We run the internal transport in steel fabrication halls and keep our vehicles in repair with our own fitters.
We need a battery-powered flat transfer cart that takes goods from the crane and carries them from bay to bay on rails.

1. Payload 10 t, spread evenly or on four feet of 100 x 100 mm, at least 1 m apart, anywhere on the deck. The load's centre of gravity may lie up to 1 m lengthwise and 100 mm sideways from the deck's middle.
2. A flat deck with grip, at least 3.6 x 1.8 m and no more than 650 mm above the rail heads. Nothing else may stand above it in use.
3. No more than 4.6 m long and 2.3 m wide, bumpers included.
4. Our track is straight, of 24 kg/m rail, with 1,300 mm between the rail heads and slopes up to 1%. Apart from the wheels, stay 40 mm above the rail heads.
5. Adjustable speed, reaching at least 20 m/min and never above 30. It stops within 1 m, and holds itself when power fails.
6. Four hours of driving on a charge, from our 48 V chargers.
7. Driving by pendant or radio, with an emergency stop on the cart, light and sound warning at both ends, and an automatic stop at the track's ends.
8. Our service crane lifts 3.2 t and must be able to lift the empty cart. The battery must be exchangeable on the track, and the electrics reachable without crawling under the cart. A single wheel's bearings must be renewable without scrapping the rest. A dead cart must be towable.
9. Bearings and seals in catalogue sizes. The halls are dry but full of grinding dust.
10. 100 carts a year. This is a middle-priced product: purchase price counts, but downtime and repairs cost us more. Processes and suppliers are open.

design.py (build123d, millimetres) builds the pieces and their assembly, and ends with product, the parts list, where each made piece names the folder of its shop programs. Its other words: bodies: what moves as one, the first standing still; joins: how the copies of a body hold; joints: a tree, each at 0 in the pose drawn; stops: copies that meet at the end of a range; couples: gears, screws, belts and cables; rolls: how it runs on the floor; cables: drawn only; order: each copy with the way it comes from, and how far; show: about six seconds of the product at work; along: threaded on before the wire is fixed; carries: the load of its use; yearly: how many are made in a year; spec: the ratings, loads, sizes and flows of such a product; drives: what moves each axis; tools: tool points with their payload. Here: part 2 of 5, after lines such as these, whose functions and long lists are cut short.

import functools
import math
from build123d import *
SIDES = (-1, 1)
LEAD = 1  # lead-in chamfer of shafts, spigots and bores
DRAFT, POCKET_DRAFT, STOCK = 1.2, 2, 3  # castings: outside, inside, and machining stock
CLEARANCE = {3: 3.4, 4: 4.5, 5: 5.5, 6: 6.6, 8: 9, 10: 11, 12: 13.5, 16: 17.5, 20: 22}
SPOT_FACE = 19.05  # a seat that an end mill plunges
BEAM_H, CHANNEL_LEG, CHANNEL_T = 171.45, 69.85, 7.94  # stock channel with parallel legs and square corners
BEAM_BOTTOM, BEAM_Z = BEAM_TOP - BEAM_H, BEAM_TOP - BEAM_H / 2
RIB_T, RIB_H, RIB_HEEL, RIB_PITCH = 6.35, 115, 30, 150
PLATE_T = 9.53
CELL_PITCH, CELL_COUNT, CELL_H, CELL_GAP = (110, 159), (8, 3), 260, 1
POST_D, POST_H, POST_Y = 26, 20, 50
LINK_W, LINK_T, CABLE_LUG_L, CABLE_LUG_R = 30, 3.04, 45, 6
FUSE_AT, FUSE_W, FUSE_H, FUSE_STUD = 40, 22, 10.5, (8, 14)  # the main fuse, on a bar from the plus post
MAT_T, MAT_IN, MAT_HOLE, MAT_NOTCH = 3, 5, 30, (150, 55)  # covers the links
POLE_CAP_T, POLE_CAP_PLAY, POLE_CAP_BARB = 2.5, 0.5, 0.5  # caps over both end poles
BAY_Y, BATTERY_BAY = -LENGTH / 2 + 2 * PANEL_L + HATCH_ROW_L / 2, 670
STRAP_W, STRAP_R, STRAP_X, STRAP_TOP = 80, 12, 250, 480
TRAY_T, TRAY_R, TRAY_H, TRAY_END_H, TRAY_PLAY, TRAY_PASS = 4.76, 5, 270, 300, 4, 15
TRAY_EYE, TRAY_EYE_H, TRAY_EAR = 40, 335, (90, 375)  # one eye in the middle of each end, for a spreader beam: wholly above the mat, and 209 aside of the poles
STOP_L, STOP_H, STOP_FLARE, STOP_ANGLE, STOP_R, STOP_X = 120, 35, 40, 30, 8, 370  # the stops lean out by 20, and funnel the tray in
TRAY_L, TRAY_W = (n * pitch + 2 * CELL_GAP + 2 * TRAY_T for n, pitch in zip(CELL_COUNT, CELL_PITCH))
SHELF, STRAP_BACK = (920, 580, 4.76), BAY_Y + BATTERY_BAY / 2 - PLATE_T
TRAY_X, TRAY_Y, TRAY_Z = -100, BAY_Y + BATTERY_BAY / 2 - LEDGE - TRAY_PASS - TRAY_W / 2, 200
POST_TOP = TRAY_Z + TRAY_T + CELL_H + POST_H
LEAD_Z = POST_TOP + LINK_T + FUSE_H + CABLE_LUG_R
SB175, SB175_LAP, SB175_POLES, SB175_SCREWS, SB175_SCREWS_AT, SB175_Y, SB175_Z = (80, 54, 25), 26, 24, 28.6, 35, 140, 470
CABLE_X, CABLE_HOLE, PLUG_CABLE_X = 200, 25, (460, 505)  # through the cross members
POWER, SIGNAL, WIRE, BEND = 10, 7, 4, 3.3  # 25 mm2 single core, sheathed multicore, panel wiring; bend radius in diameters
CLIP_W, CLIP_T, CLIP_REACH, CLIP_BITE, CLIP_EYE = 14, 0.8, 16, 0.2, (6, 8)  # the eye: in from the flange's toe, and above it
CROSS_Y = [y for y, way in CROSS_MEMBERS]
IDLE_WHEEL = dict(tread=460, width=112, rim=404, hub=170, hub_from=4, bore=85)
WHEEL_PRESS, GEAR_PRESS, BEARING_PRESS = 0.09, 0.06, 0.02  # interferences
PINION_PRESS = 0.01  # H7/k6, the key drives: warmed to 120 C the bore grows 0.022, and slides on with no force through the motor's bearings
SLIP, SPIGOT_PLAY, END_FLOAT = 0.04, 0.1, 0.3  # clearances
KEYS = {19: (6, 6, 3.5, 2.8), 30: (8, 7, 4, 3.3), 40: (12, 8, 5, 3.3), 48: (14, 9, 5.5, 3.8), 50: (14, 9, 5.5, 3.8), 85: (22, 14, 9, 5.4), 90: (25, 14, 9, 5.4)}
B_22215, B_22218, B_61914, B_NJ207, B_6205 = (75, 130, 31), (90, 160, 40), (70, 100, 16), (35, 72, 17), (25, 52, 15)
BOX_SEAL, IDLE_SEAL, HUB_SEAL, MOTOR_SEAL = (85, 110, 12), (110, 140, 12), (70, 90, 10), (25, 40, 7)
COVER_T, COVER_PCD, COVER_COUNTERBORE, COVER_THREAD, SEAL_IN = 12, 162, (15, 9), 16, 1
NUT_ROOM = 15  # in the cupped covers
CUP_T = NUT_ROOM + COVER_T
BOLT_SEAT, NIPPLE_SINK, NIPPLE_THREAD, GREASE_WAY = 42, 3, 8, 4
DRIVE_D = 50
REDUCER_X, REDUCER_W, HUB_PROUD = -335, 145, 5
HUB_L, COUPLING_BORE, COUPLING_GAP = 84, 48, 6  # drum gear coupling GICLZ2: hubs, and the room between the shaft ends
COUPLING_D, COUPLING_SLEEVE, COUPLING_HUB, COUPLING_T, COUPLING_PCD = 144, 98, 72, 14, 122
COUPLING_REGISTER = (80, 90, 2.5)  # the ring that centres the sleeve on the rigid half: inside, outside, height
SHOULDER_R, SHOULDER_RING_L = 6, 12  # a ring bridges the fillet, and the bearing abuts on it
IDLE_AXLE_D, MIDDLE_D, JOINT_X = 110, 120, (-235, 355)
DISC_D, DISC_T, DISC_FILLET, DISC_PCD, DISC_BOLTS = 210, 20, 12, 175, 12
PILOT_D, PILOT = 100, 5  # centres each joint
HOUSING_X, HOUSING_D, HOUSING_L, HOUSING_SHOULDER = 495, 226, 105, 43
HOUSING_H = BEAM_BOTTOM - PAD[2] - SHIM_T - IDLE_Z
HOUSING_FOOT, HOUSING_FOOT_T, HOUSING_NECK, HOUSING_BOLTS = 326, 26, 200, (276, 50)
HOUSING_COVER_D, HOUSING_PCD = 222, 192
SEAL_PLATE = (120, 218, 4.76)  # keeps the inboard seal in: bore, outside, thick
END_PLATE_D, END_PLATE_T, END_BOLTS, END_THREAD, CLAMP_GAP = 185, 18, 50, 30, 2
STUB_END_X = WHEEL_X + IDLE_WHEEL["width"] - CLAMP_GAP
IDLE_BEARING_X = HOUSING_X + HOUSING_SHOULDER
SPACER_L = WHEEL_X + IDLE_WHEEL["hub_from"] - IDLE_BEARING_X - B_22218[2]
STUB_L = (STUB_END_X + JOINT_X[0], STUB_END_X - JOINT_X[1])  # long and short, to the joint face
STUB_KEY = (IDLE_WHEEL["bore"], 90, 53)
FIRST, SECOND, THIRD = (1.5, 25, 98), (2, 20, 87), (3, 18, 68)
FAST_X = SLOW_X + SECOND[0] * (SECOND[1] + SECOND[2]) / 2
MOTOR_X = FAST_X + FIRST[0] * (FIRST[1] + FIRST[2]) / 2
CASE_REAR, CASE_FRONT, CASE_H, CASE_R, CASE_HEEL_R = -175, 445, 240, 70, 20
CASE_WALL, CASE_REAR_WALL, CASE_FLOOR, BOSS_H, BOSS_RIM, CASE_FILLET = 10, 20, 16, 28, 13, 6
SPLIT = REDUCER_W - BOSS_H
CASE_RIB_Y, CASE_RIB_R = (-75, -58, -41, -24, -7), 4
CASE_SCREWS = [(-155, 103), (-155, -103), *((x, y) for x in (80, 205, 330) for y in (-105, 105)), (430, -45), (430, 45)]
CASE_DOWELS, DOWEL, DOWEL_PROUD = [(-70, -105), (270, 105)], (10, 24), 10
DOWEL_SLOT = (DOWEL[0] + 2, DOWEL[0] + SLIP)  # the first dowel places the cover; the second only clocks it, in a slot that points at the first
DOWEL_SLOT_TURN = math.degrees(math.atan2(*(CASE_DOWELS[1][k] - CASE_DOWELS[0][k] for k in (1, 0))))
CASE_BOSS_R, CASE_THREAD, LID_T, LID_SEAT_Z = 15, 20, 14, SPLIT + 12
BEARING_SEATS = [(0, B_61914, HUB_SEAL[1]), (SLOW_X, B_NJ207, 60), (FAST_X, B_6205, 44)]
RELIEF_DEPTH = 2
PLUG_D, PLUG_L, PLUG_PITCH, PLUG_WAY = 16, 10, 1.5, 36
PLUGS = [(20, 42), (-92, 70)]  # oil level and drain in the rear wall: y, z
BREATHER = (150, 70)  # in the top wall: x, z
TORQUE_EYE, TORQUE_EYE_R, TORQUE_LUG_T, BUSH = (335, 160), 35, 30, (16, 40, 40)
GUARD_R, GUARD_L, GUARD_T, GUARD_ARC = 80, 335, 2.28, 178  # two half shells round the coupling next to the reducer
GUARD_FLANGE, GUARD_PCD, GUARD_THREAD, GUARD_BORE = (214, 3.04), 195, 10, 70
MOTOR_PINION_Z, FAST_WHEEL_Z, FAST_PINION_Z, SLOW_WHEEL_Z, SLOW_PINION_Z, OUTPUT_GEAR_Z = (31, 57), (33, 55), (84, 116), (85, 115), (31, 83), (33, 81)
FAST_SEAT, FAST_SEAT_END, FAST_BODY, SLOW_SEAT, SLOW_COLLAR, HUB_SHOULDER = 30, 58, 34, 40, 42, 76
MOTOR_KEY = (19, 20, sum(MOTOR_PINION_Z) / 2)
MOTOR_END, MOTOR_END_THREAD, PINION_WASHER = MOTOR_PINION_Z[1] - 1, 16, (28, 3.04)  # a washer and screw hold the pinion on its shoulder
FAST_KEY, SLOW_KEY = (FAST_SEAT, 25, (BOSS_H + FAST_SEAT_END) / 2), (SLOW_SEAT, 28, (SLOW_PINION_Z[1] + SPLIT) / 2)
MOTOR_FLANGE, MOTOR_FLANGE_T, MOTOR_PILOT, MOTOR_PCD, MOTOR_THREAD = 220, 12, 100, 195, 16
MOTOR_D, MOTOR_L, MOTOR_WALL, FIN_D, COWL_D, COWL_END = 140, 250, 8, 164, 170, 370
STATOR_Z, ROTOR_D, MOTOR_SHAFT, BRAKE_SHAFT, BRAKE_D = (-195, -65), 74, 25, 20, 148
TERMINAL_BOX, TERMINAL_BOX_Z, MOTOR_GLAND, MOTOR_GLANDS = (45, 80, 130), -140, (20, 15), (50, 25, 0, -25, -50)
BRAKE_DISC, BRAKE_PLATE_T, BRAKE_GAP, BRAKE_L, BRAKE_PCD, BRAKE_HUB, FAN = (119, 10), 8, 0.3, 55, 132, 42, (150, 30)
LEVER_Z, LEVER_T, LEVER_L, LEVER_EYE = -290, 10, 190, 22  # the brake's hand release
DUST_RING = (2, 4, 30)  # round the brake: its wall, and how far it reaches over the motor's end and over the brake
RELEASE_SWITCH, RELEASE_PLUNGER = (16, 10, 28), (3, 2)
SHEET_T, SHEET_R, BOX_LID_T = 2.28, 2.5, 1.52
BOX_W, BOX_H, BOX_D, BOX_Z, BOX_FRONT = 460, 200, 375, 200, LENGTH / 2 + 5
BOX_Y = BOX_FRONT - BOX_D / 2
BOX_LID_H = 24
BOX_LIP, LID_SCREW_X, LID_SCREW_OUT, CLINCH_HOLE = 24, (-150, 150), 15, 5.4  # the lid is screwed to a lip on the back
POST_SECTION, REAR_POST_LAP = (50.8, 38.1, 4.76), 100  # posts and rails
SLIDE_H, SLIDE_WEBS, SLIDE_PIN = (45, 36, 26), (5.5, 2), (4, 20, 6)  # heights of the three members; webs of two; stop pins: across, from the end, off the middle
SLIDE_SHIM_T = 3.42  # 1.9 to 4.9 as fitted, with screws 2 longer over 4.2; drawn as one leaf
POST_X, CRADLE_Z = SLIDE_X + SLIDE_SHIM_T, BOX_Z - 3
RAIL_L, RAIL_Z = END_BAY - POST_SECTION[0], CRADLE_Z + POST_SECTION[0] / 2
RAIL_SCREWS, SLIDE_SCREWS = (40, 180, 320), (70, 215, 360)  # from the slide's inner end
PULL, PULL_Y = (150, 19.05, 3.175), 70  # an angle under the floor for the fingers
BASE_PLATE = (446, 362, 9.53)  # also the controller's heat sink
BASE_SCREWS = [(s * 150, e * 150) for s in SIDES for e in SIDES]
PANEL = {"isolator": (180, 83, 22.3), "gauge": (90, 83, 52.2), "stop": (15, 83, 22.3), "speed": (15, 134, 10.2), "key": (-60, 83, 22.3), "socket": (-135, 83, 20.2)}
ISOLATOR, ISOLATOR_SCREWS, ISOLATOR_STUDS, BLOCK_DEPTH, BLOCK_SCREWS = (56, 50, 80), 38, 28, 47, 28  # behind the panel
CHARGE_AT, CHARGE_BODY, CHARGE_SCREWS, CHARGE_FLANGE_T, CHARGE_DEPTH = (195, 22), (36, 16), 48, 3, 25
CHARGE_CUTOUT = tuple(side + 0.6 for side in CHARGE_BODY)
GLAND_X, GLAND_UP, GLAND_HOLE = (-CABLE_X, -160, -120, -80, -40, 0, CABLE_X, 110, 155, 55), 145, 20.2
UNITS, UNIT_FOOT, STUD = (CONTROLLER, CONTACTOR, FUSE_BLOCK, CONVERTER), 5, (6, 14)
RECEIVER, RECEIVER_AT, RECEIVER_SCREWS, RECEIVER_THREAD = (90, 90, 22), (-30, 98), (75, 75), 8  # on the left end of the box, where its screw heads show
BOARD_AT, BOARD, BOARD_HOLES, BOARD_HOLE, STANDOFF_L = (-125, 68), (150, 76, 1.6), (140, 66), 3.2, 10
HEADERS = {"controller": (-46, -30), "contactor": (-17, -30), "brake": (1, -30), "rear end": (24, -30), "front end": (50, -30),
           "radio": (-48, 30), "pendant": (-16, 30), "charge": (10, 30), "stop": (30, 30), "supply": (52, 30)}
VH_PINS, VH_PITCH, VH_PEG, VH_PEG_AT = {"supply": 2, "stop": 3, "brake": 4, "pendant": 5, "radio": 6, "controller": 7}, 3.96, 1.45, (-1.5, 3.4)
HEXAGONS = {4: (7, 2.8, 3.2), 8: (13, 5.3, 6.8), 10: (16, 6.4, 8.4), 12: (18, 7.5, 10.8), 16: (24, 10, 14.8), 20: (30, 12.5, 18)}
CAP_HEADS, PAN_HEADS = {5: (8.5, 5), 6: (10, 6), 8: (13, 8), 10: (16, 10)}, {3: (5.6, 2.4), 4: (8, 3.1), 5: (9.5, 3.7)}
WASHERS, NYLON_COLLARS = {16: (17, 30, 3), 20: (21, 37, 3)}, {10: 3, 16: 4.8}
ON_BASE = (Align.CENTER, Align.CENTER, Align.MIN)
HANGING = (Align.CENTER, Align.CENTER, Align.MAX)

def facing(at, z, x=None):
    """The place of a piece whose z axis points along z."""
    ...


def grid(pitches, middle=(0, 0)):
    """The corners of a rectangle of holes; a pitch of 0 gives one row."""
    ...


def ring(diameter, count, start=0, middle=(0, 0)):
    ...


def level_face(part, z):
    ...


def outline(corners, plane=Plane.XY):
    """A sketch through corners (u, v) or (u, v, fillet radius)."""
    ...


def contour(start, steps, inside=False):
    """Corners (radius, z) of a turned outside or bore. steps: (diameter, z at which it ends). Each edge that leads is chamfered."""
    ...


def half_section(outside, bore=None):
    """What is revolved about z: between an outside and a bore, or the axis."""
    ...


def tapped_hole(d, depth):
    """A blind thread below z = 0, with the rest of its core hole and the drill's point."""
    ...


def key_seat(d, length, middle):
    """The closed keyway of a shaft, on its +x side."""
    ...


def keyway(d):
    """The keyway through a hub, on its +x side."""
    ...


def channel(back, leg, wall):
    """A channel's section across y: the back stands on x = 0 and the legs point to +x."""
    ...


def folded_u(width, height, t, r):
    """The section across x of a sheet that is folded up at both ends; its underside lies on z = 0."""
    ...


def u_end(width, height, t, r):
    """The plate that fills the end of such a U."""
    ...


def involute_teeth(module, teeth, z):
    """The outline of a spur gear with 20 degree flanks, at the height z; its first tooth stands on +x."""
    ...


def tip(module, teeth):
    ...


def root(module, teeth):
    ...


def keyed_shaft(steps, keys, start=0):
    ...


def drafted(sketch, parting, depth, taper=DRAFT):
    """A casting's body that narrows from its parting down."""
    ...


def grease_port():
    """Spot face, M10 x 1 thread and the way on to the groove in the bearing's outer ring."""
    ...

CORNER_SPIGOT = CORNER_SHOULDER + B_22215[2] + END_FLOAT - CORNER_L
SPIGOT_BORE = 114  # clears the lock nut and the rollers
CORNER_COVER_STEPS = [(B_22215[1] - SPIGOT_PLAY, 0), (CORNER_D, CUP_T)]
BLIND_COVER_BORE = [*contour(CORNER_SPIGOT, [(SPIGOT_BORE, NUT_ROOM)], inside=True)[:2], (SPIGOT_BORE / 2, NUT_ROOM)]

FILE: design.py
SEAL_COVER_BORE = contour(CORNER_SPIGOT, [(SPIGOT_BORE, NUT_ROOM), (HUB_SEAL[1], CUP_T)], inside=True)


def corner_cover(bore):
    with BuildPart() as cover:
        revolve(half_section(contour(CORNER_SPIGOT, CORNER_COVER_STEPS)), Axis.Z)
        revolve(half_section(bore), Axis.Z, mode=Mode.SUBTRACT)
        with Locations(*[(x, y, CUP_T) for x, y in ring(COVER_PCD, 4, 45)]):
            CounterBoreHole(CLEARANCE[8] / 2, COVER_COUNTERBORE[0] / 2, COVER_COUNTERBORE[1])
    return cover.part


def make_blind_cover():
    return corner_cover(BLIND_COVER_BORE)


def make_seal_cover():
    return corner_cover(SEAL_COVER_BORE)


# ---- Idle axle and its housings

def stub_steps(length):
    return [(IDLE_WHEEL["bore"] + WHEEL_PRESS, IDLE_WHEEL["width"] - IDLE_WHEEL["hub_from"]), (B_22218[0] - SLIP, STUB_END_X - IDLE_BEARING_X - B_22218[2]),
            (B_22218[0] + BEARING_PRESS, STUB_END_X - IDLE_BEARING_X + SHOULDER_RING_L), (IDLE_AXLE_D, length - DISC_T), (DISC_D, length)]


def necked(corners, radius, d, *shoulders):
    """A turned contour with a fillet where the diameter d runs into each of these shoulders."""
    return [(*corner, radius) if corner[0] == d / 2 and corner[1] in shoulders else corner for corner in corners]


def pilot_recess(length):
    return [(PILOT_D / 2, length - PILOT - 1), (PILOT_D / 2, length - LEAD), (PILOT_D / 2 + LEAD, length)]


def flange_holes(z, way):
    """On a joint face that looks along way."""
    return [facing((x, y, z), (0, 0, way)) for x, y in ring(DISC_PCD, DISC_BOLTS)]


def stub_axle(length, hole):
    steps = stub_steps(length)
    with BuildPart() as stub:
        revolve(half_section(necked(necked(contour(0, steps), SHOULDER_R, *steps[2]), DISC_FILLET, *steps[3])), Axis.Z)
        revolve(half_section(pilot_recess(length)), Axis.Z, mode=Mode.SUBTRACT)
        add(key_seat(*STUB_KEY), mode=Mode.SUBTRACT)
        with Locations(*flange_holes(length, 1)):
            Hole(hole / 2, DISC_T)
        with Locations(*[facing((x, y, 0), (0, 0, -1)) for x, y in ring(END_BOLTS, 2, 90)]):
            add(tapped_hole(16, END_THREAD), mode=Mode.SUBTRACT)
    return stub.part


def make_long_stub():
    return stub_axle(STUB_L[0], CLEARANCE[12])


def make_short_stub():
    return stub_axle(STUB_L[1], 12)  # M12


MIDDLE_L = JOINT_X[1] - JOINT_X[0]  # between the joint faces; its pilots enter the stubs
MIDDLE_STEPS = [(PILOT_D - SPIGOT_PLAY, 0), (DISC_D, DISC_T), (MIDDLE_D, MIDDLE_L - DISC_T), (DISC_D, MIDDLE_L), (PILOT_D - SPIGOT_PLAY, MIDDLE_L + PILOT)]


def make_middle_shaft():
    with BuildPart() as shaft:
        revolve(half_section(necked(contour(-PILOT, MIDDLE_STEPS), DISC_FILLET, MIDDLE_D, DISC_T, MIDDLE_L - DISC_T)), Axis.Z)
        with Locations(*flange_holes(0, -1)):
            Hole(12 / 2, DISC_T)  # M12
        with Locations(*flange_holes(MIDDLE_L, 1)):
            Hole(CLEARANCE[12] / 2, DISC_T)
    return shaft.part


def plain_ring(outside, bore, length):
    with BuildPart() as part:
        revolve(half_section(contour(0, [(outside, length)]), contour(0, [(bore, length)], inside=True)), Axis.Z)
    return part.part


SHOULDER_RING_R = (B_22218[0] + SPIGOT_PLAY) / 2
SHOULDER_RING_BORE = [(SHOULDER_RING_R + SHOULDER_R, 0), (SHOULDER_RING_R, SHOULDER_R), (SHOULDER_RING_R, SHOULDER_RING_L - LEAD), (SHOULDER_RING_R + LEAD, SHOULDER_RING_L)]


def make_shoulder_ring():
    with BuildPart() as part:
        revolve(half_section(contour(0, [(IDLE_AXLE_D, SHOULDER_RING_L)]), SHOULDER_RING_BORE), Axis.Z)
    return part.part


def make_wheel_spacer():
    return plain_ring(IDLE_SEAL[0], B_22218[0], SPACER_L)


def make_end_plate():
    with BuildPart() as plate:
        revolve(half_section(contour(0, [(END_PLATE_D, END_PLATE_T)])), Axis.Z)
        with Locations(*ring(END_BOLTS, 2, 90)):
            Hole(CLEARANCE[16] / 2)
    return plate.part


def idle_housing_casting():
    face, back = HOUSING_H + STOCK + 2, HOUSING_H - HOUSING_FOOT_T - STOCK - 1
    foot = [(HOUSING_FOOT / 2, face, 6), (HOUSING_FOOT / 2, back, 6), (HOUSING_NECK / 2, back, 10), (HOUSING_NECK / 2, 0)]
    with BuildSketch() as plan:
        Circle(HOUSING_D / 2)
        add(outline([*foot, *((-c[0], *c[1:]) for c in reversed(foot))]))
        fillet([v for v in plan.vertices() if abs(abs(v.X) - HOUSING_NECK / 2) < 0.01 and 0 < v.Y < back - 20], 20)
    return drafted(plan.sketch, HOUSING_L + STOCK, HOUSING_L + 2 * STOCK)


HOUSING_BORE = contour(0, [(IDLE_SEAL[1], HOUSING_SHOULDER), (B_22218[1], HOUSING_L)], inside=True)
HOUSING_NIPPLE = facing((0, NIPPLE_SINK - HOUSING_D / 2, HOUSING_SHOULDER + B_22218[2] / 2), (0, -1, 0))
HOUSING_SEATS = [facing((x, HOUSING_H - HOUSING_FOOT_T, z), (0, -1, 0)) for x, z in grid(HOUSING_BOLTS, (0, HOUSING_L / 2))]
HOUSING_THREADS = [facing((x, y, z), (0, 0, way)) for z, way in ((HOUSING_L, 1), (0, -1)) for x, y in ring(HOUSING_PCD, 6)]  # for the cover and the seal plate


def make_idle_housing():
    with BuildPart() as housing:
        add(idle_housing_casting())
        with Locations((0, HOUSING_H)):  # machined faces and foot
            Box(2 * HOUSING_FOOT, 2 * HOUSING_D, HOUSING_L, align=(Align.CENTER, Align.MAX, Align.MIN), mode=Mode.INTERSECT)
        revolve(half_section(HOUSING_BORE), Axis.Z, mode=Mode.SUBTRACT)
        with Locations(*HOUSING_SEATS):
            Cylinder(BOLT_SEAT / 2, 2 * STOCK, align=ON_BASE, mode=Mode.SUBTRACT)
            Hole(CLEARANCE[20] / 2, HOUSING_FOOT_T + 1)
        with Locations(*HOUSING_THREADS):
            add(tapped_hole(10, CASE_THREAD), mode=Mode.SUBTRACT)
        with Locations(HOUSING_NIPPLE):
            add(grease_port(), mode=Mode.SUBTRACT)
    return housing.part


HOUSING_SPIGOT = HOUSING_SHOULDER + B_22218[2] + END_FLOAT - HOUSING_L
HOUSING_COVER_STEPS = [(B_22218[1] - SPIGOT_PLAY, 0), (HOUSING_COVER_D, COVER_T)]
HOUSING_COVER_BORE = contour(HOUSING_SPIGOT, [(IDLE_SEAL[1], COVER_T)], inside=True)


def make_housing_cover():
    with BuildPart() as cover:
        revolve(half_section(contour(HOUSING_SPIGOT, HOUSING_COVER_STEPS), HOUSING_COVER_BORE), Axis.Z)
        with PolarLocations(HOUSING_PCD / 2, 6):
            Hole(CLEARANCE[10] / 2)
    return cover.part


def make_seal_plate():
    with BuildPart() as plate:
        add(tube(*SEAL_PLATE))
        with PolarLocations(HOUSING_PCD / 2, 6):
            Hole(CLEARANCE[10] / 2)
    return plate.part


# ---- Reducer

MOTOR_SCREWS = ring(MOTOR_PCD, 4, 45, (MOTOR_X, 0))
GUARD_SCREWS = ring(GUARD_PCD, 4, 45)
PLUG_PLACES = [facing((CASE_REAR + NIPPLE_SINK, y, z), (-1, 0, 0)) for y, z in PLUGS]
BREATHER_PLACE = facing((BREATHER[0], CASE_H / 2 - NIPPLE_SINK, BREATHER[1]), (0, 1, 0))


def case_plan(rear=0, wall=0):
    """The outline of case and cover at their joint, or of the room inside."""
    x0, x1, y = CASE_REAR + rear, CASE_FRONT - wall, CASE_H / 2 - wall
    return outline([(x0, -y, CASE_HEEL_R - wall), (x1, -y, CASE_R - wall), (x1, y, CASE_R - wall), (x0, y, CASE_HEEL_R - wall)])


def bearing_bosses():
    """Three bosses and the rib that joins them."""
    with BuildSketch() as plan:
        for x, bearing, behind in BEARING_SEATS:
            with Locations((x, 0)):
                Circle(bearing[1] / 2 + BOSS_RIM)
        Rectangle(FAST_X, 2 * BOSS_RIM, align=(Align.MIN, Align.CENTER))
        fillet([v for v in plan.vertices() if abs(abs(v.Y) - BOSS_RIM) < 0.01], CASE_FILLET)
    return plan.sketch


def case_casting():
    parting, depth = SPLIT + STOCK, SPLIT + 2 * STOCK
    with BuildSketch() as plan:
        add(case_plan())
        with Locations(*[(CASE_REAR, y) for y in CASE_RIB_Y]):
            Circle(CASE_RIB_R)
    with BuildSketch() as room:
        add(case_plan(CASE_REAR_WALL, CASE_WALL))
        with Locations(*CASE_SCREWS, *CASE_DOWELS):
            Circle(CASE_BOSS_R, mode=Mode.SUBTRACT)
    x, y, r = *TORQUE_EYE, TORQUE_EYE_R
    with BuildPart() as case:
        add(drafted(plan.sketch, parting, depth))
        add(drafted(outline([(x - r, CASE_H / 2 - CASE_WALL), (x + r, CASE_H / 2 - CASE_WALL), (x + r, y + r, r - 1), (x - r, y + r, r - 1)]), parting, TORQUE_LUG_T + STOCK))
        add(drafted(room.sketch, parting, parting - CASE_FLOOR, DRAFT), mode=Mode.SUBTRACT)
        with BuildSketch(Plane.XY.offset(CASE_FLOOR)):
            add(bearing_bosses())
            with Locations(*MOTOR_SCREWS):
                Circle(BOSS_RIM)
        extrude(amount=BOSS_H - CASE_FLOOR, taper=POCKET_DRAFT)
        fillet(level_face(case, CASE_FLOOR).edges(), CASE_FILLET / 2)
    return case.part


def bearing_seat(bearing, behind, through, play=0):
    """A bore below z = 0 for a bearing, with its lead-in, and the seal seat or the relief behind it."""
    end, floor = -REDUCER_W if through else -bearing[2] - RELIEF_DEPTH, -bearing[2] - play
    with BuildPart() as seat:
        revolve(half_section([(behind / 2, end), (behind / 2, floor), (bearing[1] / 2, floor), (bearing[1] / 2, -LEAD), (bearing[1] / 2 + LEAD, 0)]), Axis.Z)
    return seat.part


def make_reducer_case():
    with BuildPart() as case:
        add(case_casting())
        Box(3 * CASE_FRONT, 2 * CASE_H, SPLIT, align=ON_BASE, mode=Mode.INTERSECT)  # machined faces
        for x, bearing, behind in BEARING_SEATS:
            with Locations((x, 0, BOSS_H)):
                add(bearing_seat(bearing, behind, through=x == 0), mode=Mode.SUBTRACT)
        with Locations((MOTOR_X, 0)):
            Hole(MOTOR_PILOT / 2)
        with Locations(TORQUE_EYE):
            Hole((BUSH[1] - GEAR_PRESS) / 2)
        with Locations(*[(x, y, SPLIT) for x, y in CASE_SCREWS]):
            add(tapped_hole(10, CASE_THREAD), mode=Mode.SUBTRACT)
        with Locations(*[(x, y, SPLIT) for x, y in CASE_DOWELS]):
            Hole(DOWEL[0] / 2, DOWEL[1] - DOWEL_PROUD)
        with Locations(*[facing((x, y, 0), (0, 0, -1)) for x, y in MOTOR_SCREWS]):
            add(tapped_hole(10, MOTOR_THREAD), mode=Mode.SUBTRACT)
        with Locations(*[facing((x, y, 0), (0, 0, -1)) for x, y in GUARD_SCREWS]):
            add(tapped_hole(6, GUARD_THREAD), mode=Mode.SUBTRACT)
        with Locations(*PLUG_PLACES, BREATHER_PLACE):
            Cylinder(PLUG_D / 2 + 5, 2 * CASE_RIB_R, align=ON_BASE, mode=Mode.SUBTRACT)
            Hole(PLUG_D / 2, PLUG_WAY)  # M16 x 1.5
    return case.part


def cover_casting():
    with BuildPart() as cover:
        extrude(Pos(0, 0, SPLIT - STOCK) * case_plan(), LID_T + STOCK, dir=(0, 0, 1), taper=DRAFT)
        extrude(Pos(0, 0, SPLIT + LID_T) * bearing_bosses(), BOSS_H - LID_T + STOCK, dir=(0, 0, 1), taper=POCKET_DRAFT)
        fillet(level_face(cover, SPLIT + LID_T).inner_wires()[0].edges(), CASE_FILLET / 2)
    return cover.part


def make_reducer_cover():
    with BuildPart() as cover:
        add(cover_casting())
        with Locations((0, 0, SPLIT)):  # machined faces
            Box(3 * CASE_FRONT, 2 * CASE_H, BOSS_H, align=ON_BASE, mode=Mode.INTERSECT)
        for x, bearing, behind in BEARING_SEATS:
            with Locations(facing((x, 0, SPLIT), (0, 0, -1))):
                add(bearing_seat(bearing, behind, through=x == 0, play=END_FLOAT), mode=Mode.SUBTRACT)
        with Locations(*[(x, y, SPLIT + LID_T) for x, y in CASE_SCREWS]):
            CounterBoreHole(CLEARANCE[10] / 2, SPOT_FACE / 2, SPLIT + LID_T - LID_SEAT_Z)
        with Locations(CASE_DOWELS[0]):
            Hole(DOWEL[0] / 2 + 0.01)
        with BuildSketch(Plane.XY.offset(SPLIT)):
            with Locations(CASE_DOWELS[1]):
                SlotOverall(*DOWEL_SLOT, rotation=DOWEL_SLOT_TURN)
        extrude(amount=LID_T, mode=Mode.SUBTRACT)
    return cover.part


# The turned blanks of the gears: where each starts, its steps, and its bore
MOTOR_PINION = (MOTOR_PINION_Z[0], [(tip(*FIRST[:2]), MOTOR_PINION_Z[1])], MOTOR_KEY[0] - PINION_PRESS)
FAST_WHEEL = (BOSS_H, [(FAST_SEAT + 8, BOSS_H + 2), (FAST_SEAT + 22, FAST_WHEEL_Z[0]), (tip(*FIRST[::2]), FAST_WHEEL_Z[1]), (FAST_SEAT + 22, FAST_SEAT_END)], FAST_SEAT)
FAST_SHAFT = (BOSS_H - B_6205[2], [(B_6205[0] + BEARING_PRESS / 2, BOSS_H + 1), (FAST_SEAT + GEAR_PRESS, FAST_SEAT_END), (FAST_BODY, FAST_PINION_Z[0]),
                                   (tip(*SECOND[:2]), FAST_PINION_Z[1]), (FAST_SEAT, SPLIT), (B_6205[0] + BEARING_PRESS / 2, SPLIT + B_6205[2])], 0)
SLOW_WHEEL = (SLOW_PINION_Z[1], [(SLOW_SEAT + 24, SLOW_WHEEL_Z[0]), (tip(*SECOND[::2]), SLOW_WHEEL_Z[1]), (SLOW_SEAT + 12, SPLIT)], SLOW_SEAT)

SLOW_SHAFT = (BOSS_H - B_NJ207[2], [(B_NJ207[0] + BEARING_PRESS, BOSS_H), (SLOW_COLLAR, SLOW_PINION_Z[0]), (tip(*THIRD[:2]), SLOW_PINION_Z[1]),
                                    (SLOW_SEAT + GEAR_PRESS, SPLIT), (B_NJ207[0] + BEARING_PRESS, SPLIT + B_NJ207[2])], 0)
OUTPUT_GEAR = (-HUB_PROUD, [(B_61914[0] + BEARING_PRESS, BOSS_H), (HUB_SHOULDER, OUTPUT_GEAR_Z[0]), (tip(*THIRD[::2]), OUTPUT_GEAR_Z[1]),
                            (HUB_SHOULDER, SPLIT), (B_61914[0] + BEARING_PRESS, REDUCER_W)], DRIVE_D)


def gear(blank, module, teeth, faces, key):
    """A turned blank whose largest step is toothed. key: a shaft's key seat, or the nominal bore of a hub."""
    start, steps, bore = blank
    core = [(min(d, root(module, teeth) - 0.5), z) for d, z in steps]
    with BuildPart() as part:
        revolve(half_section(contour(start, core)), Axis.Z)
        extrude(involute_teeth(module, teeth, faces[0]), faces[1] - faces[0], dir=(0, 0, 1))
        r = tip(module, teeth) / 2
        for z, way in zip(faces, (1, -1)):
            revolve(outline([(r - 2 * LEAD, z - way * LEAD), (r + LEAD, z - way * LEAD), (r + LEAD, z + 2 * way * LEAD)], Plane.XZ), Axis.Z, mode=Mode.SUBTRACT)
        if bore:
            revolve(half_section(contour(start, [(bore, steps[-1][1])], inside=True)), Axis.Z, mode=Mode.SUBTRACT)
            extrude(keyway(key), 2 * REDUCER_W, both=True, mode=Mode.SUBTRACT)
        else:
            add(key_seat(*key), mode=Mode.SUBTRACT)
    return part.part


def make_motor_pinion():
    return gear(MOTOR_PINION, *FIRST[:2], MOTOR_PINION_Z, MOTOR_KEY[0])


def make_pinion_washer():
    with BuildPart() as washer:
        Cylinder(PINION_WASHER[0] / 2, PINION_WASHER[1], align=ON_BASE)
        Hole(CLEARANCE[6] / 2)
    return washer.part


def make_fast_wheel():
    return gear(FAST_WHEEL, *FIRST[::2], FAST_WHEEL_Z, FAST_SEAT)


def make_fast_shaft():
    return gear(FAST_SHAFT, *SECOND[:2], FAST_PINION_Z, FAST_KEY)


def make_slow_wheel():
    return gear(SLOW_WHEEL, *SECOND[::2], SLOW_WHEEL_Z, SLOW_SEAT)


def make_slow_shaft():
    return gear(SLOW_SHAFT, *THIRD[:2], SLOW_PINION_Z, SLOW_KEY)


def make_output_gear():
    with BuildPart() as part:
        add(gear(OUTPUT_GEAR, *THIRD[::2], OUTPUT_GEAR_Z, DRIVE_D))
        extrude(Rot(0, 0, 180) * keyway(DRIVE_D), 2 * REDUCER_W, both=True, mode=Mode.SUBTRACT)
    return part.part


# ---- Coupling guard

GUARD_SHELL_L = GUARD_L - GUARD_FLANGE[1] - GUARD_T


def half_ring(inside, outside, length):
    """On the +x side of its axis."""
    with BuildPart() as part:
        revolve(Rot(0, 0, -GUARD_ARC / 2) * outline([(inside, 0), (outside, 0), (outside, length), (inside, length)], Plane.XZ), Axis.Z, GUARD_ARC)
    return part.part


def make_guard_shell():
    return half_ring(GUARD_R, GUARD_R + GUARD_T, GUARD_SHELL_L)


def make_guard_flange():
    with BuildPart() as flange:
        add(half_ring(GUARD_R, GUARD_FLANGE[0] / 2, GUARD_FLANGE[1]))
        with Locations(*[(x, y) for x, y in GUARD_SCREWS if x > 0]):
            Hole(CLEARANCE[6] / 2)
    return flange.part


def make_guard_end():
    return half_ring(GUARD_BORE / 2, GUARD_R + GUARD_T, GUARD_T)


# ---- Battery tray

STRAP_H = STRAP_TOP - TRAY_Z + SHELF[2] + PLATE_T
COLUMNS, ROWS = ([(k - (count - 1) / 2) * pitch for k in range(count)] for count, pitch in zip(CELL_COUNT, CELL_PITCH))


def make_battery_strap():
    with BuildPart() as strap:
        extrude(folded_u(BATTERY_BAY, STRAP_H, PLATE_T, STRAP_R), STRAP_W / 2, both=True)
    return strap.part


def make_battery_shelf():
    with BuildPart() as shelf:
        Box(*SHELF, align=ON_BASE)
    return shelf.part


def make_tray_stop():
    """Drawn as it is folded: y runs up from the shelf, and the tray lies against z = 0."""
    sin, cos, knee = math.sin(math.radians(STOP_ANGLE)), math.cos(math.radians(STOP_ANGLE)), RIB_T * math.tan(math.radians(STOP_ANGLE / 2))
    y, z = STOP_H + STOP_FLARE * cos, STOP_FLARE * sin
    with BuildPart() as stop:
        extrude(outline([(0, 0), (STOP_H, 0, STOP_R + RIB_T), (y, z), (y - RIB_T * sin, z + RIB_T * cos), (STOP_H - knee, RIB_T, STOP_R), (0, RIB_T)], Plane.YZ), STOP_L / 2, both=True)
    return stop.part


def make_battery_tray():
    with BuildPart() as tray:
        extrude(folded_u(TRAY_W, TRAY_H, TRAY_T, TRAY_R), TRAY_L / 2, both=True)
    return tray.part


def make_tray_end():
    half, (ear, top) = TRAY_W / 2 - TRAY_T, TRAY_EAR
    with BuildPart() as plate:
        extrude(u_end(TRAY_W, TRAY_END_H, TRAY_T, TRAY_R), TRAY_T, dir=(0, 0, 1))
        extrude(outline([(-half, TRAY_END_H), (half, TRAY_END_H), (ear / 2, top, TRAY_EYE), (-ear / 2, top, TRAY_EYE)]), TRAY_T, dir=(0, 0, 1))
        with Locations((0, TRAY_EYE_H)):
            Hole(TRAY_EYE / 2)  # for the crane's hook
    return plate.part


def cell_link(pitch):
    with BuildPart() as link:
        with BuildSketch():
            SlotCenterToCenter(pitch, LINK_W)
            with GridLocations(pitch, 0, 2, 1):
                Circle(CLEARANCE[10] / 2, mode=Mode.SUBTRACT)
        extrude(amount=LINK_T)
    return link.part


def make_short_link():
    return cell_link(CELL_PITCH[1] - 2 * POST_Y)


def make_long_link():
    return cell_link(CELL_PITCH[0])


def make_battery_mat():
    """Keeps fingers and tools off the links. It is open over each vent, and round the caps of the end poles."""
    length, width = (count * pitch for count, pitch in zip(CELL_COUNT, CELL_PITCH))
    with BuildPart() as mat:
        with BuildSketch():
            Rectangle(length - 2 * MAT_IN, width - 2 * MAT_IN)
            with Locations(*[(s * length / 2, width / 2) for s in SIDES]):
                RectangleRounded(2 * MAT_NOTCH[0], 2 * MAT_NOTCH[1], 10, mode=Mode.SUBTRACT)
            with GridLocations(*CELL_PITCH, *CELL_COUNT):
                Circle(MAT_HOLE / 2, mode=Mode.SUBTRACT)
        extrude(amount=MAT_T)
    return mat.part


# ---- Control box and cradle

def cradle_post(length):
    with BuildPart() as post:
        extrude(channel(*POST_SECTION), length, dir=(0, 1, 0))
    return post.part


def make_front_post():
    return cradle_post(BEAM_BOTTOM - CRADLE_Z)


def make_rear_post():
    return cradle_post(BEAM_BOTTOM - CRADLE_Z + REAR_POST_LAP)


RAIL_HOLES = [facing((0, y, 0), (-1, 0, 0)) for y in RAIL_SCREWS]


def make_cradle_rail():
    with BuildPart() as rail:
        add(cradle_post(RAIL_L))
        with Locations(*RAIL_HOLES):
            Hole(CLEARANCE[4] / 2)
    return rail.part


def make_slide_shim():
    with BuildPart() as shim:
        Box(RAIL_L, SLIDE_H[0], SLIDE_SHIM_T, align=(Align.MIN, Align.CENTER, Align.MIN))
        with Locations(*[(x, 0) for x in RAIL_SCREWS]):
            Hole(CLEARANCE[5] / 2)
    return shim.part


def make_box_pull():
    length, leg, t = PULL
    with BuildPart() as pull:
        extrude(outline([(0, 0), (leg, 0), (leg, t), (t, t), (t, leg), (0, leg)], Plane.XZ), length / 2, both=True)
    return pull.part


def make_control_box():
    half, t, r = BOX_D / 2, SHEET_T, SHEET_R
    with BuildPart() as box:
        extrude(outline([(half, BOX_H), (half, 0, r + t), (-half, 0, r + t), (-half, BOX_H - t, r), (-half - BOX_LIP, BOX_H - t), (-half - BOX_LIP, BOX_H),
                         (t - half, BOX_H, r + t), (t - half, t, r), (half - t, t, r), (half - t, BOX_H)], Plane.YZ), BOX_W / 2, both=True)
        with BuildSketch(Plane.XZ):  # the panel
            for x, z, hole in PANEL.values():
                with Locations((x, z)):
                    Circle(hole / 2)
            with Locations(*grid((ISOLATOR_SCREWS, 0), PANEL["isolator"][:2])):
                Circle(CLEARANCE[5] / 2)
            with Locations(CHARGE_AT):
                Rectangle(*CHARGE_CUTOUT)
                with GridLocations(CHARGE_SCREWS, 0, 2, 1):
                    Circle(CLEARANCE[4] / 2)
        extrude(amount=-BOX_D, mode=Mode.SUBTRACT)
        with BuildSketch(Plane.XZ):  # the back
            with Locations(*[(x, GLAND_UP) for x in GLAND_X]):
                Circle(GLAND_HOLE / 2)
        extrude(amount=BOX_D, mode=Mode.SUBTRACT)
        with Locations(*BASE_SCREWS):
            Hole(CLEARANCE[5] / 2, 2 * SHEET_T)
        with Locations(*[(x, -half - LID_SCREW_OUT, BOX_H) for x in LID_SCREW_X]):
            Hole(CLINCH_HOLE / 2, 2 * SHEET_T)
    return box.part


BOX_END_HOLES = [(CROSS_Y[5] + y - BOX_Y, RAIL_Z - BOX_Z) for y in SLIDE_SCREWS]


def box_end(holes):
    with BuildPart() as plate:
        extrude(u_end(BOX_D, BOX_H, SHEET_T, SHEET_R), SHEET_T, dir=(0, 0, 1))
        with Locations(*holes):
            Hole(CLEARANCE[4] / 2)
    return plate.part


def make_box_end():
    return box_end(BOX_END_HOLES)


def make_receiver_end():
    return box_end(BOX_END_HOLES + grid(RECEIVER_SCREWS, RECEIVER_AT))


BOX_LID_W, BOX_LID_FRONT = BOX_W + 2 * (SHEET_R + BOX_LID_T), BOX_D / 2 + SHEET_R + BOX_LID_T  # its bends lie outside the box's rim


def make_box_lid():
    """Drawn upside down, as it is folded: two sides, and the front toward -y."""
    front, t, r = -BOX_LID_FRONT, BOX_LID_T, SHEET_R
    with BuildPart() as lid:
        extrude(Pos(0, -BOX_D / 2) * Rot(0, 0, 90) * folded_u(BOX_LID_W, BOX_LID_H, t, r), BOX_D + BOX_LIP, dir=(0, 1, 0))
        extrude(outline([(0, 0), (front, 0, r + t), (front, BOX_LID_H), (front + t, BOX_LID_H), (front + t, t, r), (0, t)], Plane.YZ), BOX_W / 2, both=True)
        with Locations(*[(x, BOX_D / 2 + LID_SCREW_OUT) for x in LID_SCREW_X]):
            Hole(CLEARANCE[4] / 2)
    return lid.part


UNIT_SCREWS = [place for middle, size, pitches in UNITS for place in grid(pitches, middle)]
BASE_THREADS = {5: BASE_SCREWS + UNIT_SCREWS, 3: grid(BOARD_HOLES, BOARD_AT)}


def make_base_plate():
    with BuildPart() as plate:
        with BuildSketch():
            RectangleRounded(*BASE_PLATE[:2], 5)
            for d, places in BASE_THREADS.items():
                with Locations(*places):
                    Circle(d / 2, mode=Mode.SUBTRACT)
        extrude(amount=BASE_PLATE[2])
    return plate.part


def make_relay_board():
    with BuildPart() as board:
        with BuildSketch():
            Rectangle(*BOARD[:2])
            with Locations(*grid(BOARD_HOLES)):
                Circle(BOARD_HOLE / 2, mode=Mode.SUBTRACT)
            with Locations(*[Vector(HEADERS[name]) + VH_PEG_AT - ((pins - 1) * VH_PITCH / 2, 0) for name, pins in VH_PINS.items()]):
                Circle(VH_PEG / 2, mode=Mode.SUBTRACT)
        extrude(amount=BOARD[2])
    return board.part


# ---- Bought: fasteners

def hexagon(flats, height, z=0):
    r, bevel = flats / 2, min(flats / 16, height / 4)
    with BuildPart() as part:
        with BuildSketch(Plane.XY.offset(z)):
            RegularPolygon(r, 6, major_radius=False)
        extrude(amount=height)
        revolve(half_section([(0.99 * r, z), (1.16 * r, z + bevel), (1.16 * r, z + height - bevel), (0.99 * r, z + height)]), Axis.Z, mode=Mode.INTERSECT)
    return part.part


def shank(d, length):
    with BuildPart() as part:
        Cylinder(d / 2, length, align=HANGING)
        chamfer(part.edges().group_by(Axis.Z)[0], min(0.6, d / 8))
    return part.part


def bolt(d, length):
    with BuildPart() as part:
        add([hexagon(*HEXAGONS[d][:2]), shank(d, length)])
    return part.part


def cap_screw(d, length):
    across, high = CAP_HEADS[d]
    with BuildPart() as part:
        Cylinder(across / 2, high, align=ON_BASE)
        chamfer(part.edges().group_by(Axis.Z)[-1], d / 11)
        with BuildSketch(Plane.XY.offset(high)):
            RegularPolygon(0.4 * d, 6, major_radius=False)
        extrude(amount=-0.55 * d, mode=Mode.SUBTRACT)
        add(shank(d, length))
    return part.part


def set_screw(d, length):
    with BuildPart() as part:
        add(shank(d, length))
        with BuildSketch():
            RegularPolygon(d / 4, 6, major_radius=False)
        extrude(amount=-0.4 * d, mode=Mode.SUBTRACT)
    return part.part


def pan_screw(d, length):
    across, high = PAN_HEADS[d]
    with BuildPart() as part:
        Cylinder(across / 2, high, align=ON_BASE)
        fillet(part.edges().group_by(Axis.Z)[-1], high / 2)
        with Locations((0, 0, high)):
            for turn in (0, 90):
                Box(d, d / 5, high, rotation=(0, 0, turn), mode=Mode.SUBTRACT)
        add(shank(d, length))
    return part.part


def hex_nut(d, flats, height):
    with BuildPart() as part:
        add(hexagon(flats, height))
        Hole(d / 2)
    return part.part


def nut(d):
    return hex_nut(d, HEXAGONS[d][0], HEXAGONS[d][2])


def nylon_nut(d):
    flats, head, height = HEXAGONS[d]
    with BuildPart() as part:
        add(hexagon(flats, height))
        with Locations((0, 0, height)):
            Cone(0.47 * flats, 0.4 * flats, NYLON_COLLARS[d], align=ON_BASE)
        Hole(d / 2)
    return part.part


def tube(bore, outside, length, z=0):
    with BuildPart() as part:
        with BuildSketch(Plane.XY.offset(z)):
            Circle(outside / 2)
            Circle(bore / 2, mode=Mode.SUBTRACT)
        extrude(amount=length)
    return part.part


def slotted_nut(d, outside, height, slots):
    with BuildPart() as part:
        add(plain_ring(outside, d, height))
        with PolarLocations(outside / 2, slots):
            Box(outside / 14, outside / 12, 3 * height, mode=Mode.SUBTRACT)
    return part.part


def make_clinch_nut():
    with BuildPart() as part:
        add([tube(4, 7.9, 2), tube(4, CLINCH_HOLE, 0.9, -0.9)])
    return part.part


def make_standoff():
    with BuildPart() as part:
        add([hexagon(5.5, STANDOFF_L), shank(3, 6)])
        with Locations((0, 0, STANDOFF_L)):
            Hole(3 / 2, 6)
    return part.part


def make_dowel():
    with BuildPart() as part:
        Cylinder(DOWEL[0] / 2, DOWEL[1], align=ON_BASE)
        chamfer(part.edges().filter_by(GeomType.CIRCLE), LEAD)
    return part.part


def key(d, length, middle):
    with BuildPart() as part:
        with BuildSketch():
            SlotOverall(length, KEYS[d][0])
        extrude(amount=KEYS[d][1])
    return part.part


# ---- Bought: bearings, seals and fittings

def inner_ring(bearing):
    """The inner ring with its rollers and cage, which stand back from both faces."""
    bore, outside, width = bearing
    r, rib, race = bore / 2, (0.7 * bore + 0.3 * outside) / 2, (0.3 * bore + 0.7 * outside) / 2 - SLIP
    with BuildPart() as part:
        revolve(outline([(r, 0, LEAD), (rib, 0), (rib, 1), (race, 1), (race + width / 12, width / 2, width / 2), (race, width - 1), (rib, width - 1), (rib, width), (r, width, LEAD)], Plane.XZ), Axis.Z)
    return part.part


def outer_ring(bearing):
    bore, outside, width = bearing
    r, race = outside / 2, (0.3 * bore + 0.7 * outside) / 2
    with BuildPart() as part:
        revolve(outline([(race, 1), (race, 0), (r, 0, LEAD), (r, width, LEAD), (race, width), (race, width - 1), (race + width / 12, width / 2, width / 2)], Plane.XZ), Axis.Z)
    return part.part


def lip_seal(seal):
    """Its closed side lies on z = 0."""
    bore, outside, width = seal
    r, rim = bore / 2, outside / 2
    corners = [(rim - 0.7, 0), (rim, 1), (rim, width - 1), (rim - 0.7, width), (rim - 2.6, width), (rim - 2.6, 3), (r + 3, 3), (r + 2.5, 4.5),
               (r + 4, 0.65 * width), (r + 3, width - 0.5), (r + 2.3, width - 0.5), (r, 0.72 * width), (r + 2, 3), (r + 2.2, 0)]
    with BuildPart() as part:
        revolve(outline(corners, Plane.XZ), Axis.Z)
    return part.part


NIPPLE_L = 5.5


def make_grease_nipple():
    with BuildPart() as part:
        add([hexagon(11, 3), shank(10, NIPPLE_L)])
        revolve(half_section([(3.5, 3), (2.4, 5.5), (3.25, 7.5), (2, 10.5)]), Axis.Z)
    return part.part


def make_oil_plug():
    with BuildPart() as part:
        Cylinder(21 / 2, 3, align=ON_BASE)
        add(shank(PLUG_D, PLUG_L))
        with BuildSketch(Plane.XY.offset(3)):
            RegularPolygon(8 / 2, 6, major_radius=False)
        extrude(amount=-7.5, mode=Mode.SUBTRACT)
    return part.part


def make_breather():
    with BuildPart() as part:
        add([hexagon(19, 7), shank(PLUG_D, PLUG_L)])
        revolve(half_section([(5, 7), (5, 12), (11, 12), (11, 20, 3)]), Axis.Z)
    return part.part


def make_torque_bush():
    """Rubber between two steel sleeves; the inner one is the longer."""
    bore, outside, length = BUSH
    with BuildPart() as part:
        add([tube(bore + SPIGOT_PLAY, 26, length), tube(26, outside, TORQUE_LUG_T, (length - TORQUE_LUG_T) / 2)])
    return part.part


COUPLING_L = HUB_L + COUPLING_GAP / 2


def coupling_half(outside, recess):
    """The joint face lies on z = 0."""
    with BuildPart() as part:
        revolve(half_section(contour(0, outside), contour(0, [(recess, COUPLING_GAP / 2), (COUPLING_BORE, COUPLING_L)], inside=True)), Axis.Z)
        extrude(keyway(COUPLING_BORE), COUPLING_L, mode=Mode.SUBTRACT)
        with PolarLocations(COUPLING_PCD / 2, 6):
            Hole(CLEARANCE[10] / 2)
    return part.part


def make_coupling_half():
    """A crowned hub in its flanged sleeve."""
    return coupling_half([(COUPLING_D, COUPLING_T), (COUPLING_SLEEVE, 0.7 * HUB_L), (COUPLING_HUB, COUPLING_L)], COUPLING_REGISTER[1])


def make_rigid_half():
    """Hub and flange in one piece, without teeth."""
    inside, outside, height = COUPLING_REGISTER
    with BuildPart() as part:
        add([coupling_half([(COUPLING_D, COUPLING_T), (COUPLING_HUB, COUPLING_L)], inside - 2 * LEAD), tube(inside, outside - SLIP, height, -height)])
        chamfer(part.edges().group_by(Axis.Z)[0], LEAD / 2)
    return part.part


# ---- Bought: the brake motor, with its flange's face on z = 0

MOTOR_BORE, SHIELD_T = MOTOR_D - 2 * MOTOR_WALL, 24
MOTOR_BEARINGS = (-SHIELD_T, SHIELD_T - MOTOR_L - B_6205[2])
MOTOR_SEAL_Z = -4  # floor of the seat in the flange; the shaft runs under the oil level, and the lip faces the oil
TERMINAL_FACE = MOTOR_D / 2 + TERMINAL_BOX[0]


def make_motor_frame():
    with BuildPart() as frame:
        revolve(half_section(contour(-MOTOR_L, [(MOTOR_D, -MOTOR_FLANGE_T), (MOTOR_FLANGE, 0), (MOTOR_PILOT - SLIP, 4)])), Axis.Z)
        with Locations((0, 0, -30)):
            with PolarLocations(MOTOR_D / 2, 24):
                Box(FIN_D - MOTOR_D - 0.2, 4, MOTOR_L - 35, align=HANGING)
        with Locations((-TERMINAL_FACE, 0, TERMINAL_BOX_Z)):
            Box(TERMINAL_FACE, *TERMINAL_BOX[1:], align=(Align.MIN, Align.CENTER, Align.CENTER))
        with Locations(*[facing((-TERMINAL_FACE, 0, TERMINAL_BOX_Z + z), (-1, 0, 0)) for z in MOTOR_GLANDS]):
            Cylinder(MOTOR_GLAND[0] / 2, MOTOR_GLAND[1], align=ON_BASE)
        room = [(MOTOR_SHAFT + 1, MOTOR_BEARINGS[1]), (B_6205[1], SHIELD_T - MOTOR_L), (MOTOR_BORE, -SHIELD_T), (B_6205[1], MOTOR_BEARINGS[0] + B_6205[2]),
                (MOTOR_SHAFT + 1, MOTOR_SEAL_Z), (MOTOR_SEAL[1], 4)]
        revolve(half_section(contour(-MOTOR_L, room, inside=True)), Axis.Z, mode=Mode.SUBTRACT)
        with Locations(*ring(MOTOR_PCD, 4, 45)):
            Hole(CLEARANCE[10] / 2)
    return frame.part


def make_motor_stator():
    """Laminations with the heads of the winding at both ends."""
    low, high = STATOR_Z
    with BuildPart() as stator:
        add(tube(ROTOR_D + 2, MOTOR_BORE, high - low, low))
        for z, way in ((low, -1), (high, 1)):
            revolve(outline([(42, z), (58, z), (58, z + 20 * way, 6), (42, z + 20 * way, 6)], Plane.XZ), Axis.Z)
    return stator.part


def make_motor_rotor():
    steps = [(BRAKE_SHAFT, -MOTOR_L), (MOTOR_SHAFT, SHIELD_T - MOTOR_L), (30, STATOR_Z[0]), (ROTOR_D, STATOR_Z[1]), (30, -SHIELD_T),
             (MOTOR_SHAFT, MOTOR_PINION_Z[0]), (MOTOR_KEY[0], MOTOR_END)]
    with BuildPart() as rotor:
        add(keyed_shaft(steps, [MOTOR_KEY], 10 - COWL_END))
        with Locations((0, 0, MOTOR_END)):
            add(tapped_hole(6, MOTOR_END_THREAD), mode=Mode.SUBTRACT)
    return rotor.part


def make_hall_board():
    """Three sensors on posts look at the end of the magnets."""
    with BuildPart() as board:
        add(tube(B_6205[1] + 4, ROTOR_D + 6, BOARD[2], SHIELD_T - MOTOR_L))
        with Locations((0, 0, STATOR_Z[0] - 2)):
            with PolarLocations(ROTOR_D / 2 - 4, 3):
                Box(4, 5, MOTOR_L - SHIELD_T + STATOR_Z[0] - 3, align=HANGING)
    return board.part


def make_brake_disc():
    with BuildPart() as disc:
        add([tube(BRAKE_SHAFT, *BRAKE_DISC, -MOTOR_L - BRAKE_DISC[1]), tube(BRAKE_SHAFT, BRAKE_HUB, 25, -MOTOR_L - 25)])
    return disc.part


def make_brake_plate():
    """It lies on the disc, as it does without current."""
    with BuildPart() as plate:
        add(tube(BRAKE_HUB + 1, BRAKE_D - 1, BRAKE_PLATE_T, -MOTOR_L - BRAKE_DISC[1] - BRAKE_PLATE_T))
        with Locations(*[(x, y, -MOTOR_L) for x, y in ring(BRAKE_PCD, 3)]):
            Hole(11.4 / 2, BRAKE_L)
    return plate.part


def make_brake_coil():
    """The magnet with its springs, on three sleeves."""
    with BuildPart() as coil:
        add(tube(BRAKE_HUB + 1, BRAKE_D, BRAKE_L - BRAKE_DISC[1] - BRAKE_PLATE_T - BRAKE_GAP, -MOTOR_L - BRAKE_L))
        with Locations(*[(x, y, -MOTOR_L) for x, y in ring(BRAKE_PCD, 3)]):
            Cylinder(11 / 2, BRAKE_L / 2, align=HANGING)
    return coil.part


def make_dust_ring():
    """Rubber that closes the brake's gap, from the motor's end to the magnet."""
    wall, over_motor, over_brake = DUST_RING
    outside = BRAKE_D + 2 * wall
    with BuildPart() as sleeve:
        add([tube(MOTOR_D, outside, over_motor, -MOTOR_L), tube(BRAKE_D, outside, over_brake, -MOTOR_L - over_brake)])
    return sleeve.part


def make_brake_lever():
    """The hand release has no latch: a dead cart is towed while someone beside it pulls a line in the eye, and the brake's springs throw it back when let go."""
    with BuildPart() as lever:
        with BuildSketch(Plane.XY.offset(LEVER_Z)):
            Circle(BRAKE_D / 2 + 4)
            split(bisect_by=Plane.YZ)
            Rectangle(LEVER_L, LEVER_T, align=(Align.MIN, Align.CENTER))
            Circle(BRAKE_D / 2, mode=Mode.SUBTRACT)
            with Locations((LEVER_L, 0)):
                Circle(LEVER_EYE / 2 + 6)
                Circle(LEVER_EYE / 2, mode=Mode.SUBTRACT)
        extrude(amount=LEVER_T / 2, both=True)
    return lever.part


RELEASE_AT = (COWL_D / 2 + RELEASE_SWITCH[0] / 2 - 1, 0, LEVER_Z + LEVER_T / 2 + RELEASE_PLUNGER[1])


def make_release_switch():
    """The lever at rest holds it closed; it opens the stop loop as soon as the lever leaves."""
    with BuildPart() as switch:
        with Locations(RELEASE_AT):
            Box(*RELEASE_SWITCH, align=ON_BASE)
            Cylinder(RELEASE_PLUNGER[0] / 2, RELEASE_PLUNGER[1], align=HANGING)
        Cylinder(COWL_D / 2, COWL_END, align=HANGING, mode=Mode.SUBTRACT)
    return switch.part


def make_motor_fan():
    with BuildPart() as fan:
        with BuildSketch(Plane.XY.offset(10 - COWL_END)):
            Circle(BRAKE_HUB / 2)
            with PolarLocations(0, 9):
                Rectangle(FAN[0] / 2, 2.5, align=(Align.MIN, Align.CENTER))
            Circle(BRAKE_SHAFT / 2, mode=Mode.SUBTRACT)
        extrude(amount=FAN[1])
    return fan.part


def make_fan_cowl():
    rim, wall = 25 - MOTOR_L, (COWL_D - FIN_D) / 2
    with BuildPart() as cowl:
        revolve(outline([(0, -COWL_END), (COWL_D / 2, -COWL_END, 14), (COWL_D / 2, rim), (FIN_D / 2, rim), (FIN_D / 2, wall - COWL_END, 14 - wall), (0, wall - COWL_END)], Plane.XZ), Axis.Z)
        with BuildSketch(Plane.XY.offset(-COWL_END)):
            with PolarLocations(46, 18):
                SlotOverall(42, 6)
        extrude(amount=wall, mode=Mode.SUBTRACT)
        with Locations((COWL_D / 2, 0, LEVER_Z - LEVER_T / 2)):
            Box(4 * wall, LEVER_T + 2, 3 * LEVER_T, mode=Mode.SUBTRACT)  # the hand release's slot
    return cowl.part


# ---- Bought: battery and switchgear

def make_cell():
    with BuildPart() as cell:
        with BuildSketch():
            RectangleRounded(CELL_PITCH[0] - CELL_GAP, CELL_PITCH[1] - CELL_GAP, 8)
        extrude(amount=CELL_H)
        chamfer(cell.edges().group_by(Axis.Z)[0], TRAY_R)
        with Locations((0, 0, CELL_H)):
            Cylinder(15, 14, align=ON_BASE)  # vent cap
        with Locations(*[(0, e * POST_Y, CELL_H + POST_H) for e in SIDES]):
            Cylinder(POST_D / 2, POST_H, align=HANGING)
            Hole(10 / 2, POST_H)
    return cell.part


def cable_lug(d, rise):
    """A palm for a bolt of diameter d, and a barrel along +y whose axis lies rise above it."""
    with BuildPart() as lug:
        with BuildSketch():
            with Locations((0, 6)):
                SlotOverall(34, 20, rotation=90)
            Circle(CLEARANCE[d] / 2, mode=Mode.SUBTRACT)
        extrude(amount=LINK_T)
        extrude(outline([(14, 0), (22, 0), (28, rise), (20, rise)], Plane.YZ), 4, both=True)
        with Locations(facing((0, CABLE_LUG_L, rise), (0, 1, 0))):
            Cylinder(CABLE_LUG_R, CABLE_LUG_L - 24, align=HANGING)
    return lug.part


FUSE_TOP = LINK_T + FUSE_H


def make_main_fuse():
    """The bar is bolted to the post; the cube lies between it and the lug, on an insulated stud."""
    with BuildPart() as fuse:
        with BuildSketch():
            with Locations((0, FUSE_AT / 2)):
                SlotCenterToCenter(FUSE_AT, FUSE_W - 2, rotation=90)
            Circle(CLEARANCE[10] / 2, mode=Mode.SUBTRACT)
        extrude(amount=LINK_T)
        with Locations((0, FUSE_AT)):
            Box(FUSE_W, FUSE_W, FUSE_TOP, align=ON_BASE)
            Cylinder(FUSE_STUD[0] / 2, FUSE_TOP + FUSE_STUD[1], align=ON_BASE)
    return fuse.part

def pole_cap(reach):
    """Shuts post, bolt and lug in, down to the cell's lid. A rib snaps over the lug's barrel, which ends at y = reach."""
    t, r, axis = POLE_CAP_T, POST_D / 2 + POLE_CAP_PLAY, LEAD_Z - POST_TOP
    bottom, ceiling = POLE_CAP_PLAY - POST_H, FUSE_TOP + FUSE_STUD[1] + POLE_CAP_PLAY
    with BuildPart() as cap:
        for wall, mode in ((t, Mode.ADD), (0, Mode.SUBTRACT)):
            with BuildSketch(Plane.XY.offset(bottom)):
                Circle(r + wall)
                Rectangle(2 * (r + wall), reach + t + wall, align=(Align.CENTER, Align.MIN))
            extrude(amount=ceiling + wall - bottom, mode=mode)
        fillet(cap.edges().group_by(Axis.Z)[-1], t)
        with Locations((0, reach - 4 * t, ceiling)):
            Box(2 * r, t, ceiling - axis + CABLE_LUG_R, align=HANGING)
        for y, d, throat in ((reach - 4 * t, 2 * CABLE_LUG_R, 2 * (CABLE_LUG_R - POLE_CAP_BARB)), (reach + 1.5 * t, POWER + POLE_CAP_PLAY, POWER)):
            with BuildSketch(Plane.XZ.offset(-y)):
                with Locations((0, axis)):
                    Circle(d / 2)
                    Rectangle(throat, axis - bottom, align=(Align.CENTER, Align.MAX))
            extrude(amount=t, both=True, mode=Mode.SUBTRACT)
    return cap.part


SB175_HOLES = grid((0, SB175_SCREWS), (SB175_SCREWS_AT, 0))
SB175_TONGUE, SB175_TONGUE_Z, SB175_HUMP = (16, 40, 2), 6, 0.5  # the sprung contacts ride over a hump, which keeps the halves together


def make_battery_plug():
    """One of two like halves, whose noses lap about the origin."""
    (length, width, height), (reach, across, t) = SB175, SB175_TONGUE
    with BuildPart() as plug:
        with Locations((-SB175_LAP / 2, 0)):
            Box(*SB175, align=(Align.MIN, Align.CENTER, Align.CENTER))
        fillet(plug.edges().filter_by(Axis.X), 3)
        Box(SB175_LAP, width, height, align=ON_BASE, mode=Mode.SUBTRACT)
        for turn, mode in ((0, Mode.SUBTRACT), (180, Mode.ADD)):
            with Locations(Rot(0, turn, 0) * Pos((SB175_LAP + reach) / 2, 0, SB175_TONGUE_Z)):
                Box(*SB175_TONGUE, mode=mode)
                with Locations((reach / 2 - 2 * t, 0, SB175_HUMP - t / 4)):
                    Cylinder(0.75 * t, across, rotation=(90, 0, 0), mode=mode)
        with Locations(*SB175_HOLES):
            Hole(CLEARANCE[6] / 2)
    return plug.part


def make_grommet():
    r, lip = CABLE_HOLE / 2, 2
    with BuildPart() as grommet:
        revolve(half_section([(r + lip, -lip, 1), (r + lip, 0), (r, 0), (r, CHANNEL_T), (r + lip, CHANNEL_T), (r + lip, CHANNEL_T + lip, 1)],
                             [(r - 4, -lip), (r - 4, CHANNEL_T + lip)]), Axis.Z)
    return grommet.part


def make_cable_clip():
    """Knocked onto a flange along +y; the flange's top lies on z = 0."""
    t, middle = CLIP_T, -CHANNEL_T / 2
    jaw = [(-t, t), (CLIP_REACH, t - CLIP_BITE), (CLIP_REACH, -CLIP_BITE), (0, 0)]
    with BuildPart() as clip:
        extrude(outline(jaw + [(y, 2 * middle - z) for y, z in reversed(jaw)], Plane.YZ), CLIP_W / 2, both=True)
        with BuildSketch(Plane.YZ):
            with Locations(CLIP_EYE):
                Circle(SIGNAL / 2 + t)
                Rectangle(t, CLIP_EYE[1], align=(Align.CENTER, Align.MAX))
                Circle(SIGNAL / 2, mode=Mode.SUBTRACT)
        extrude(amount=CLIP_W / 2, both=True)
    return clip.part


GLAND_L = 9


def make_cable_gland():
    with BuildPart() as gland:
        add([hexagon(25, 6.5), hexagon(25, 10, 7.5), shank(20, GLAND_L)])
        revolve(half_section([(10.6, 6.5), (10.6, 17.5), (12, 17.5), (12, 27, 4.5)]), Axis.Z)
        Hole(11 / 2)
    return gland.part


BARREL_L, ALARM_BARREL_L = 13, 20
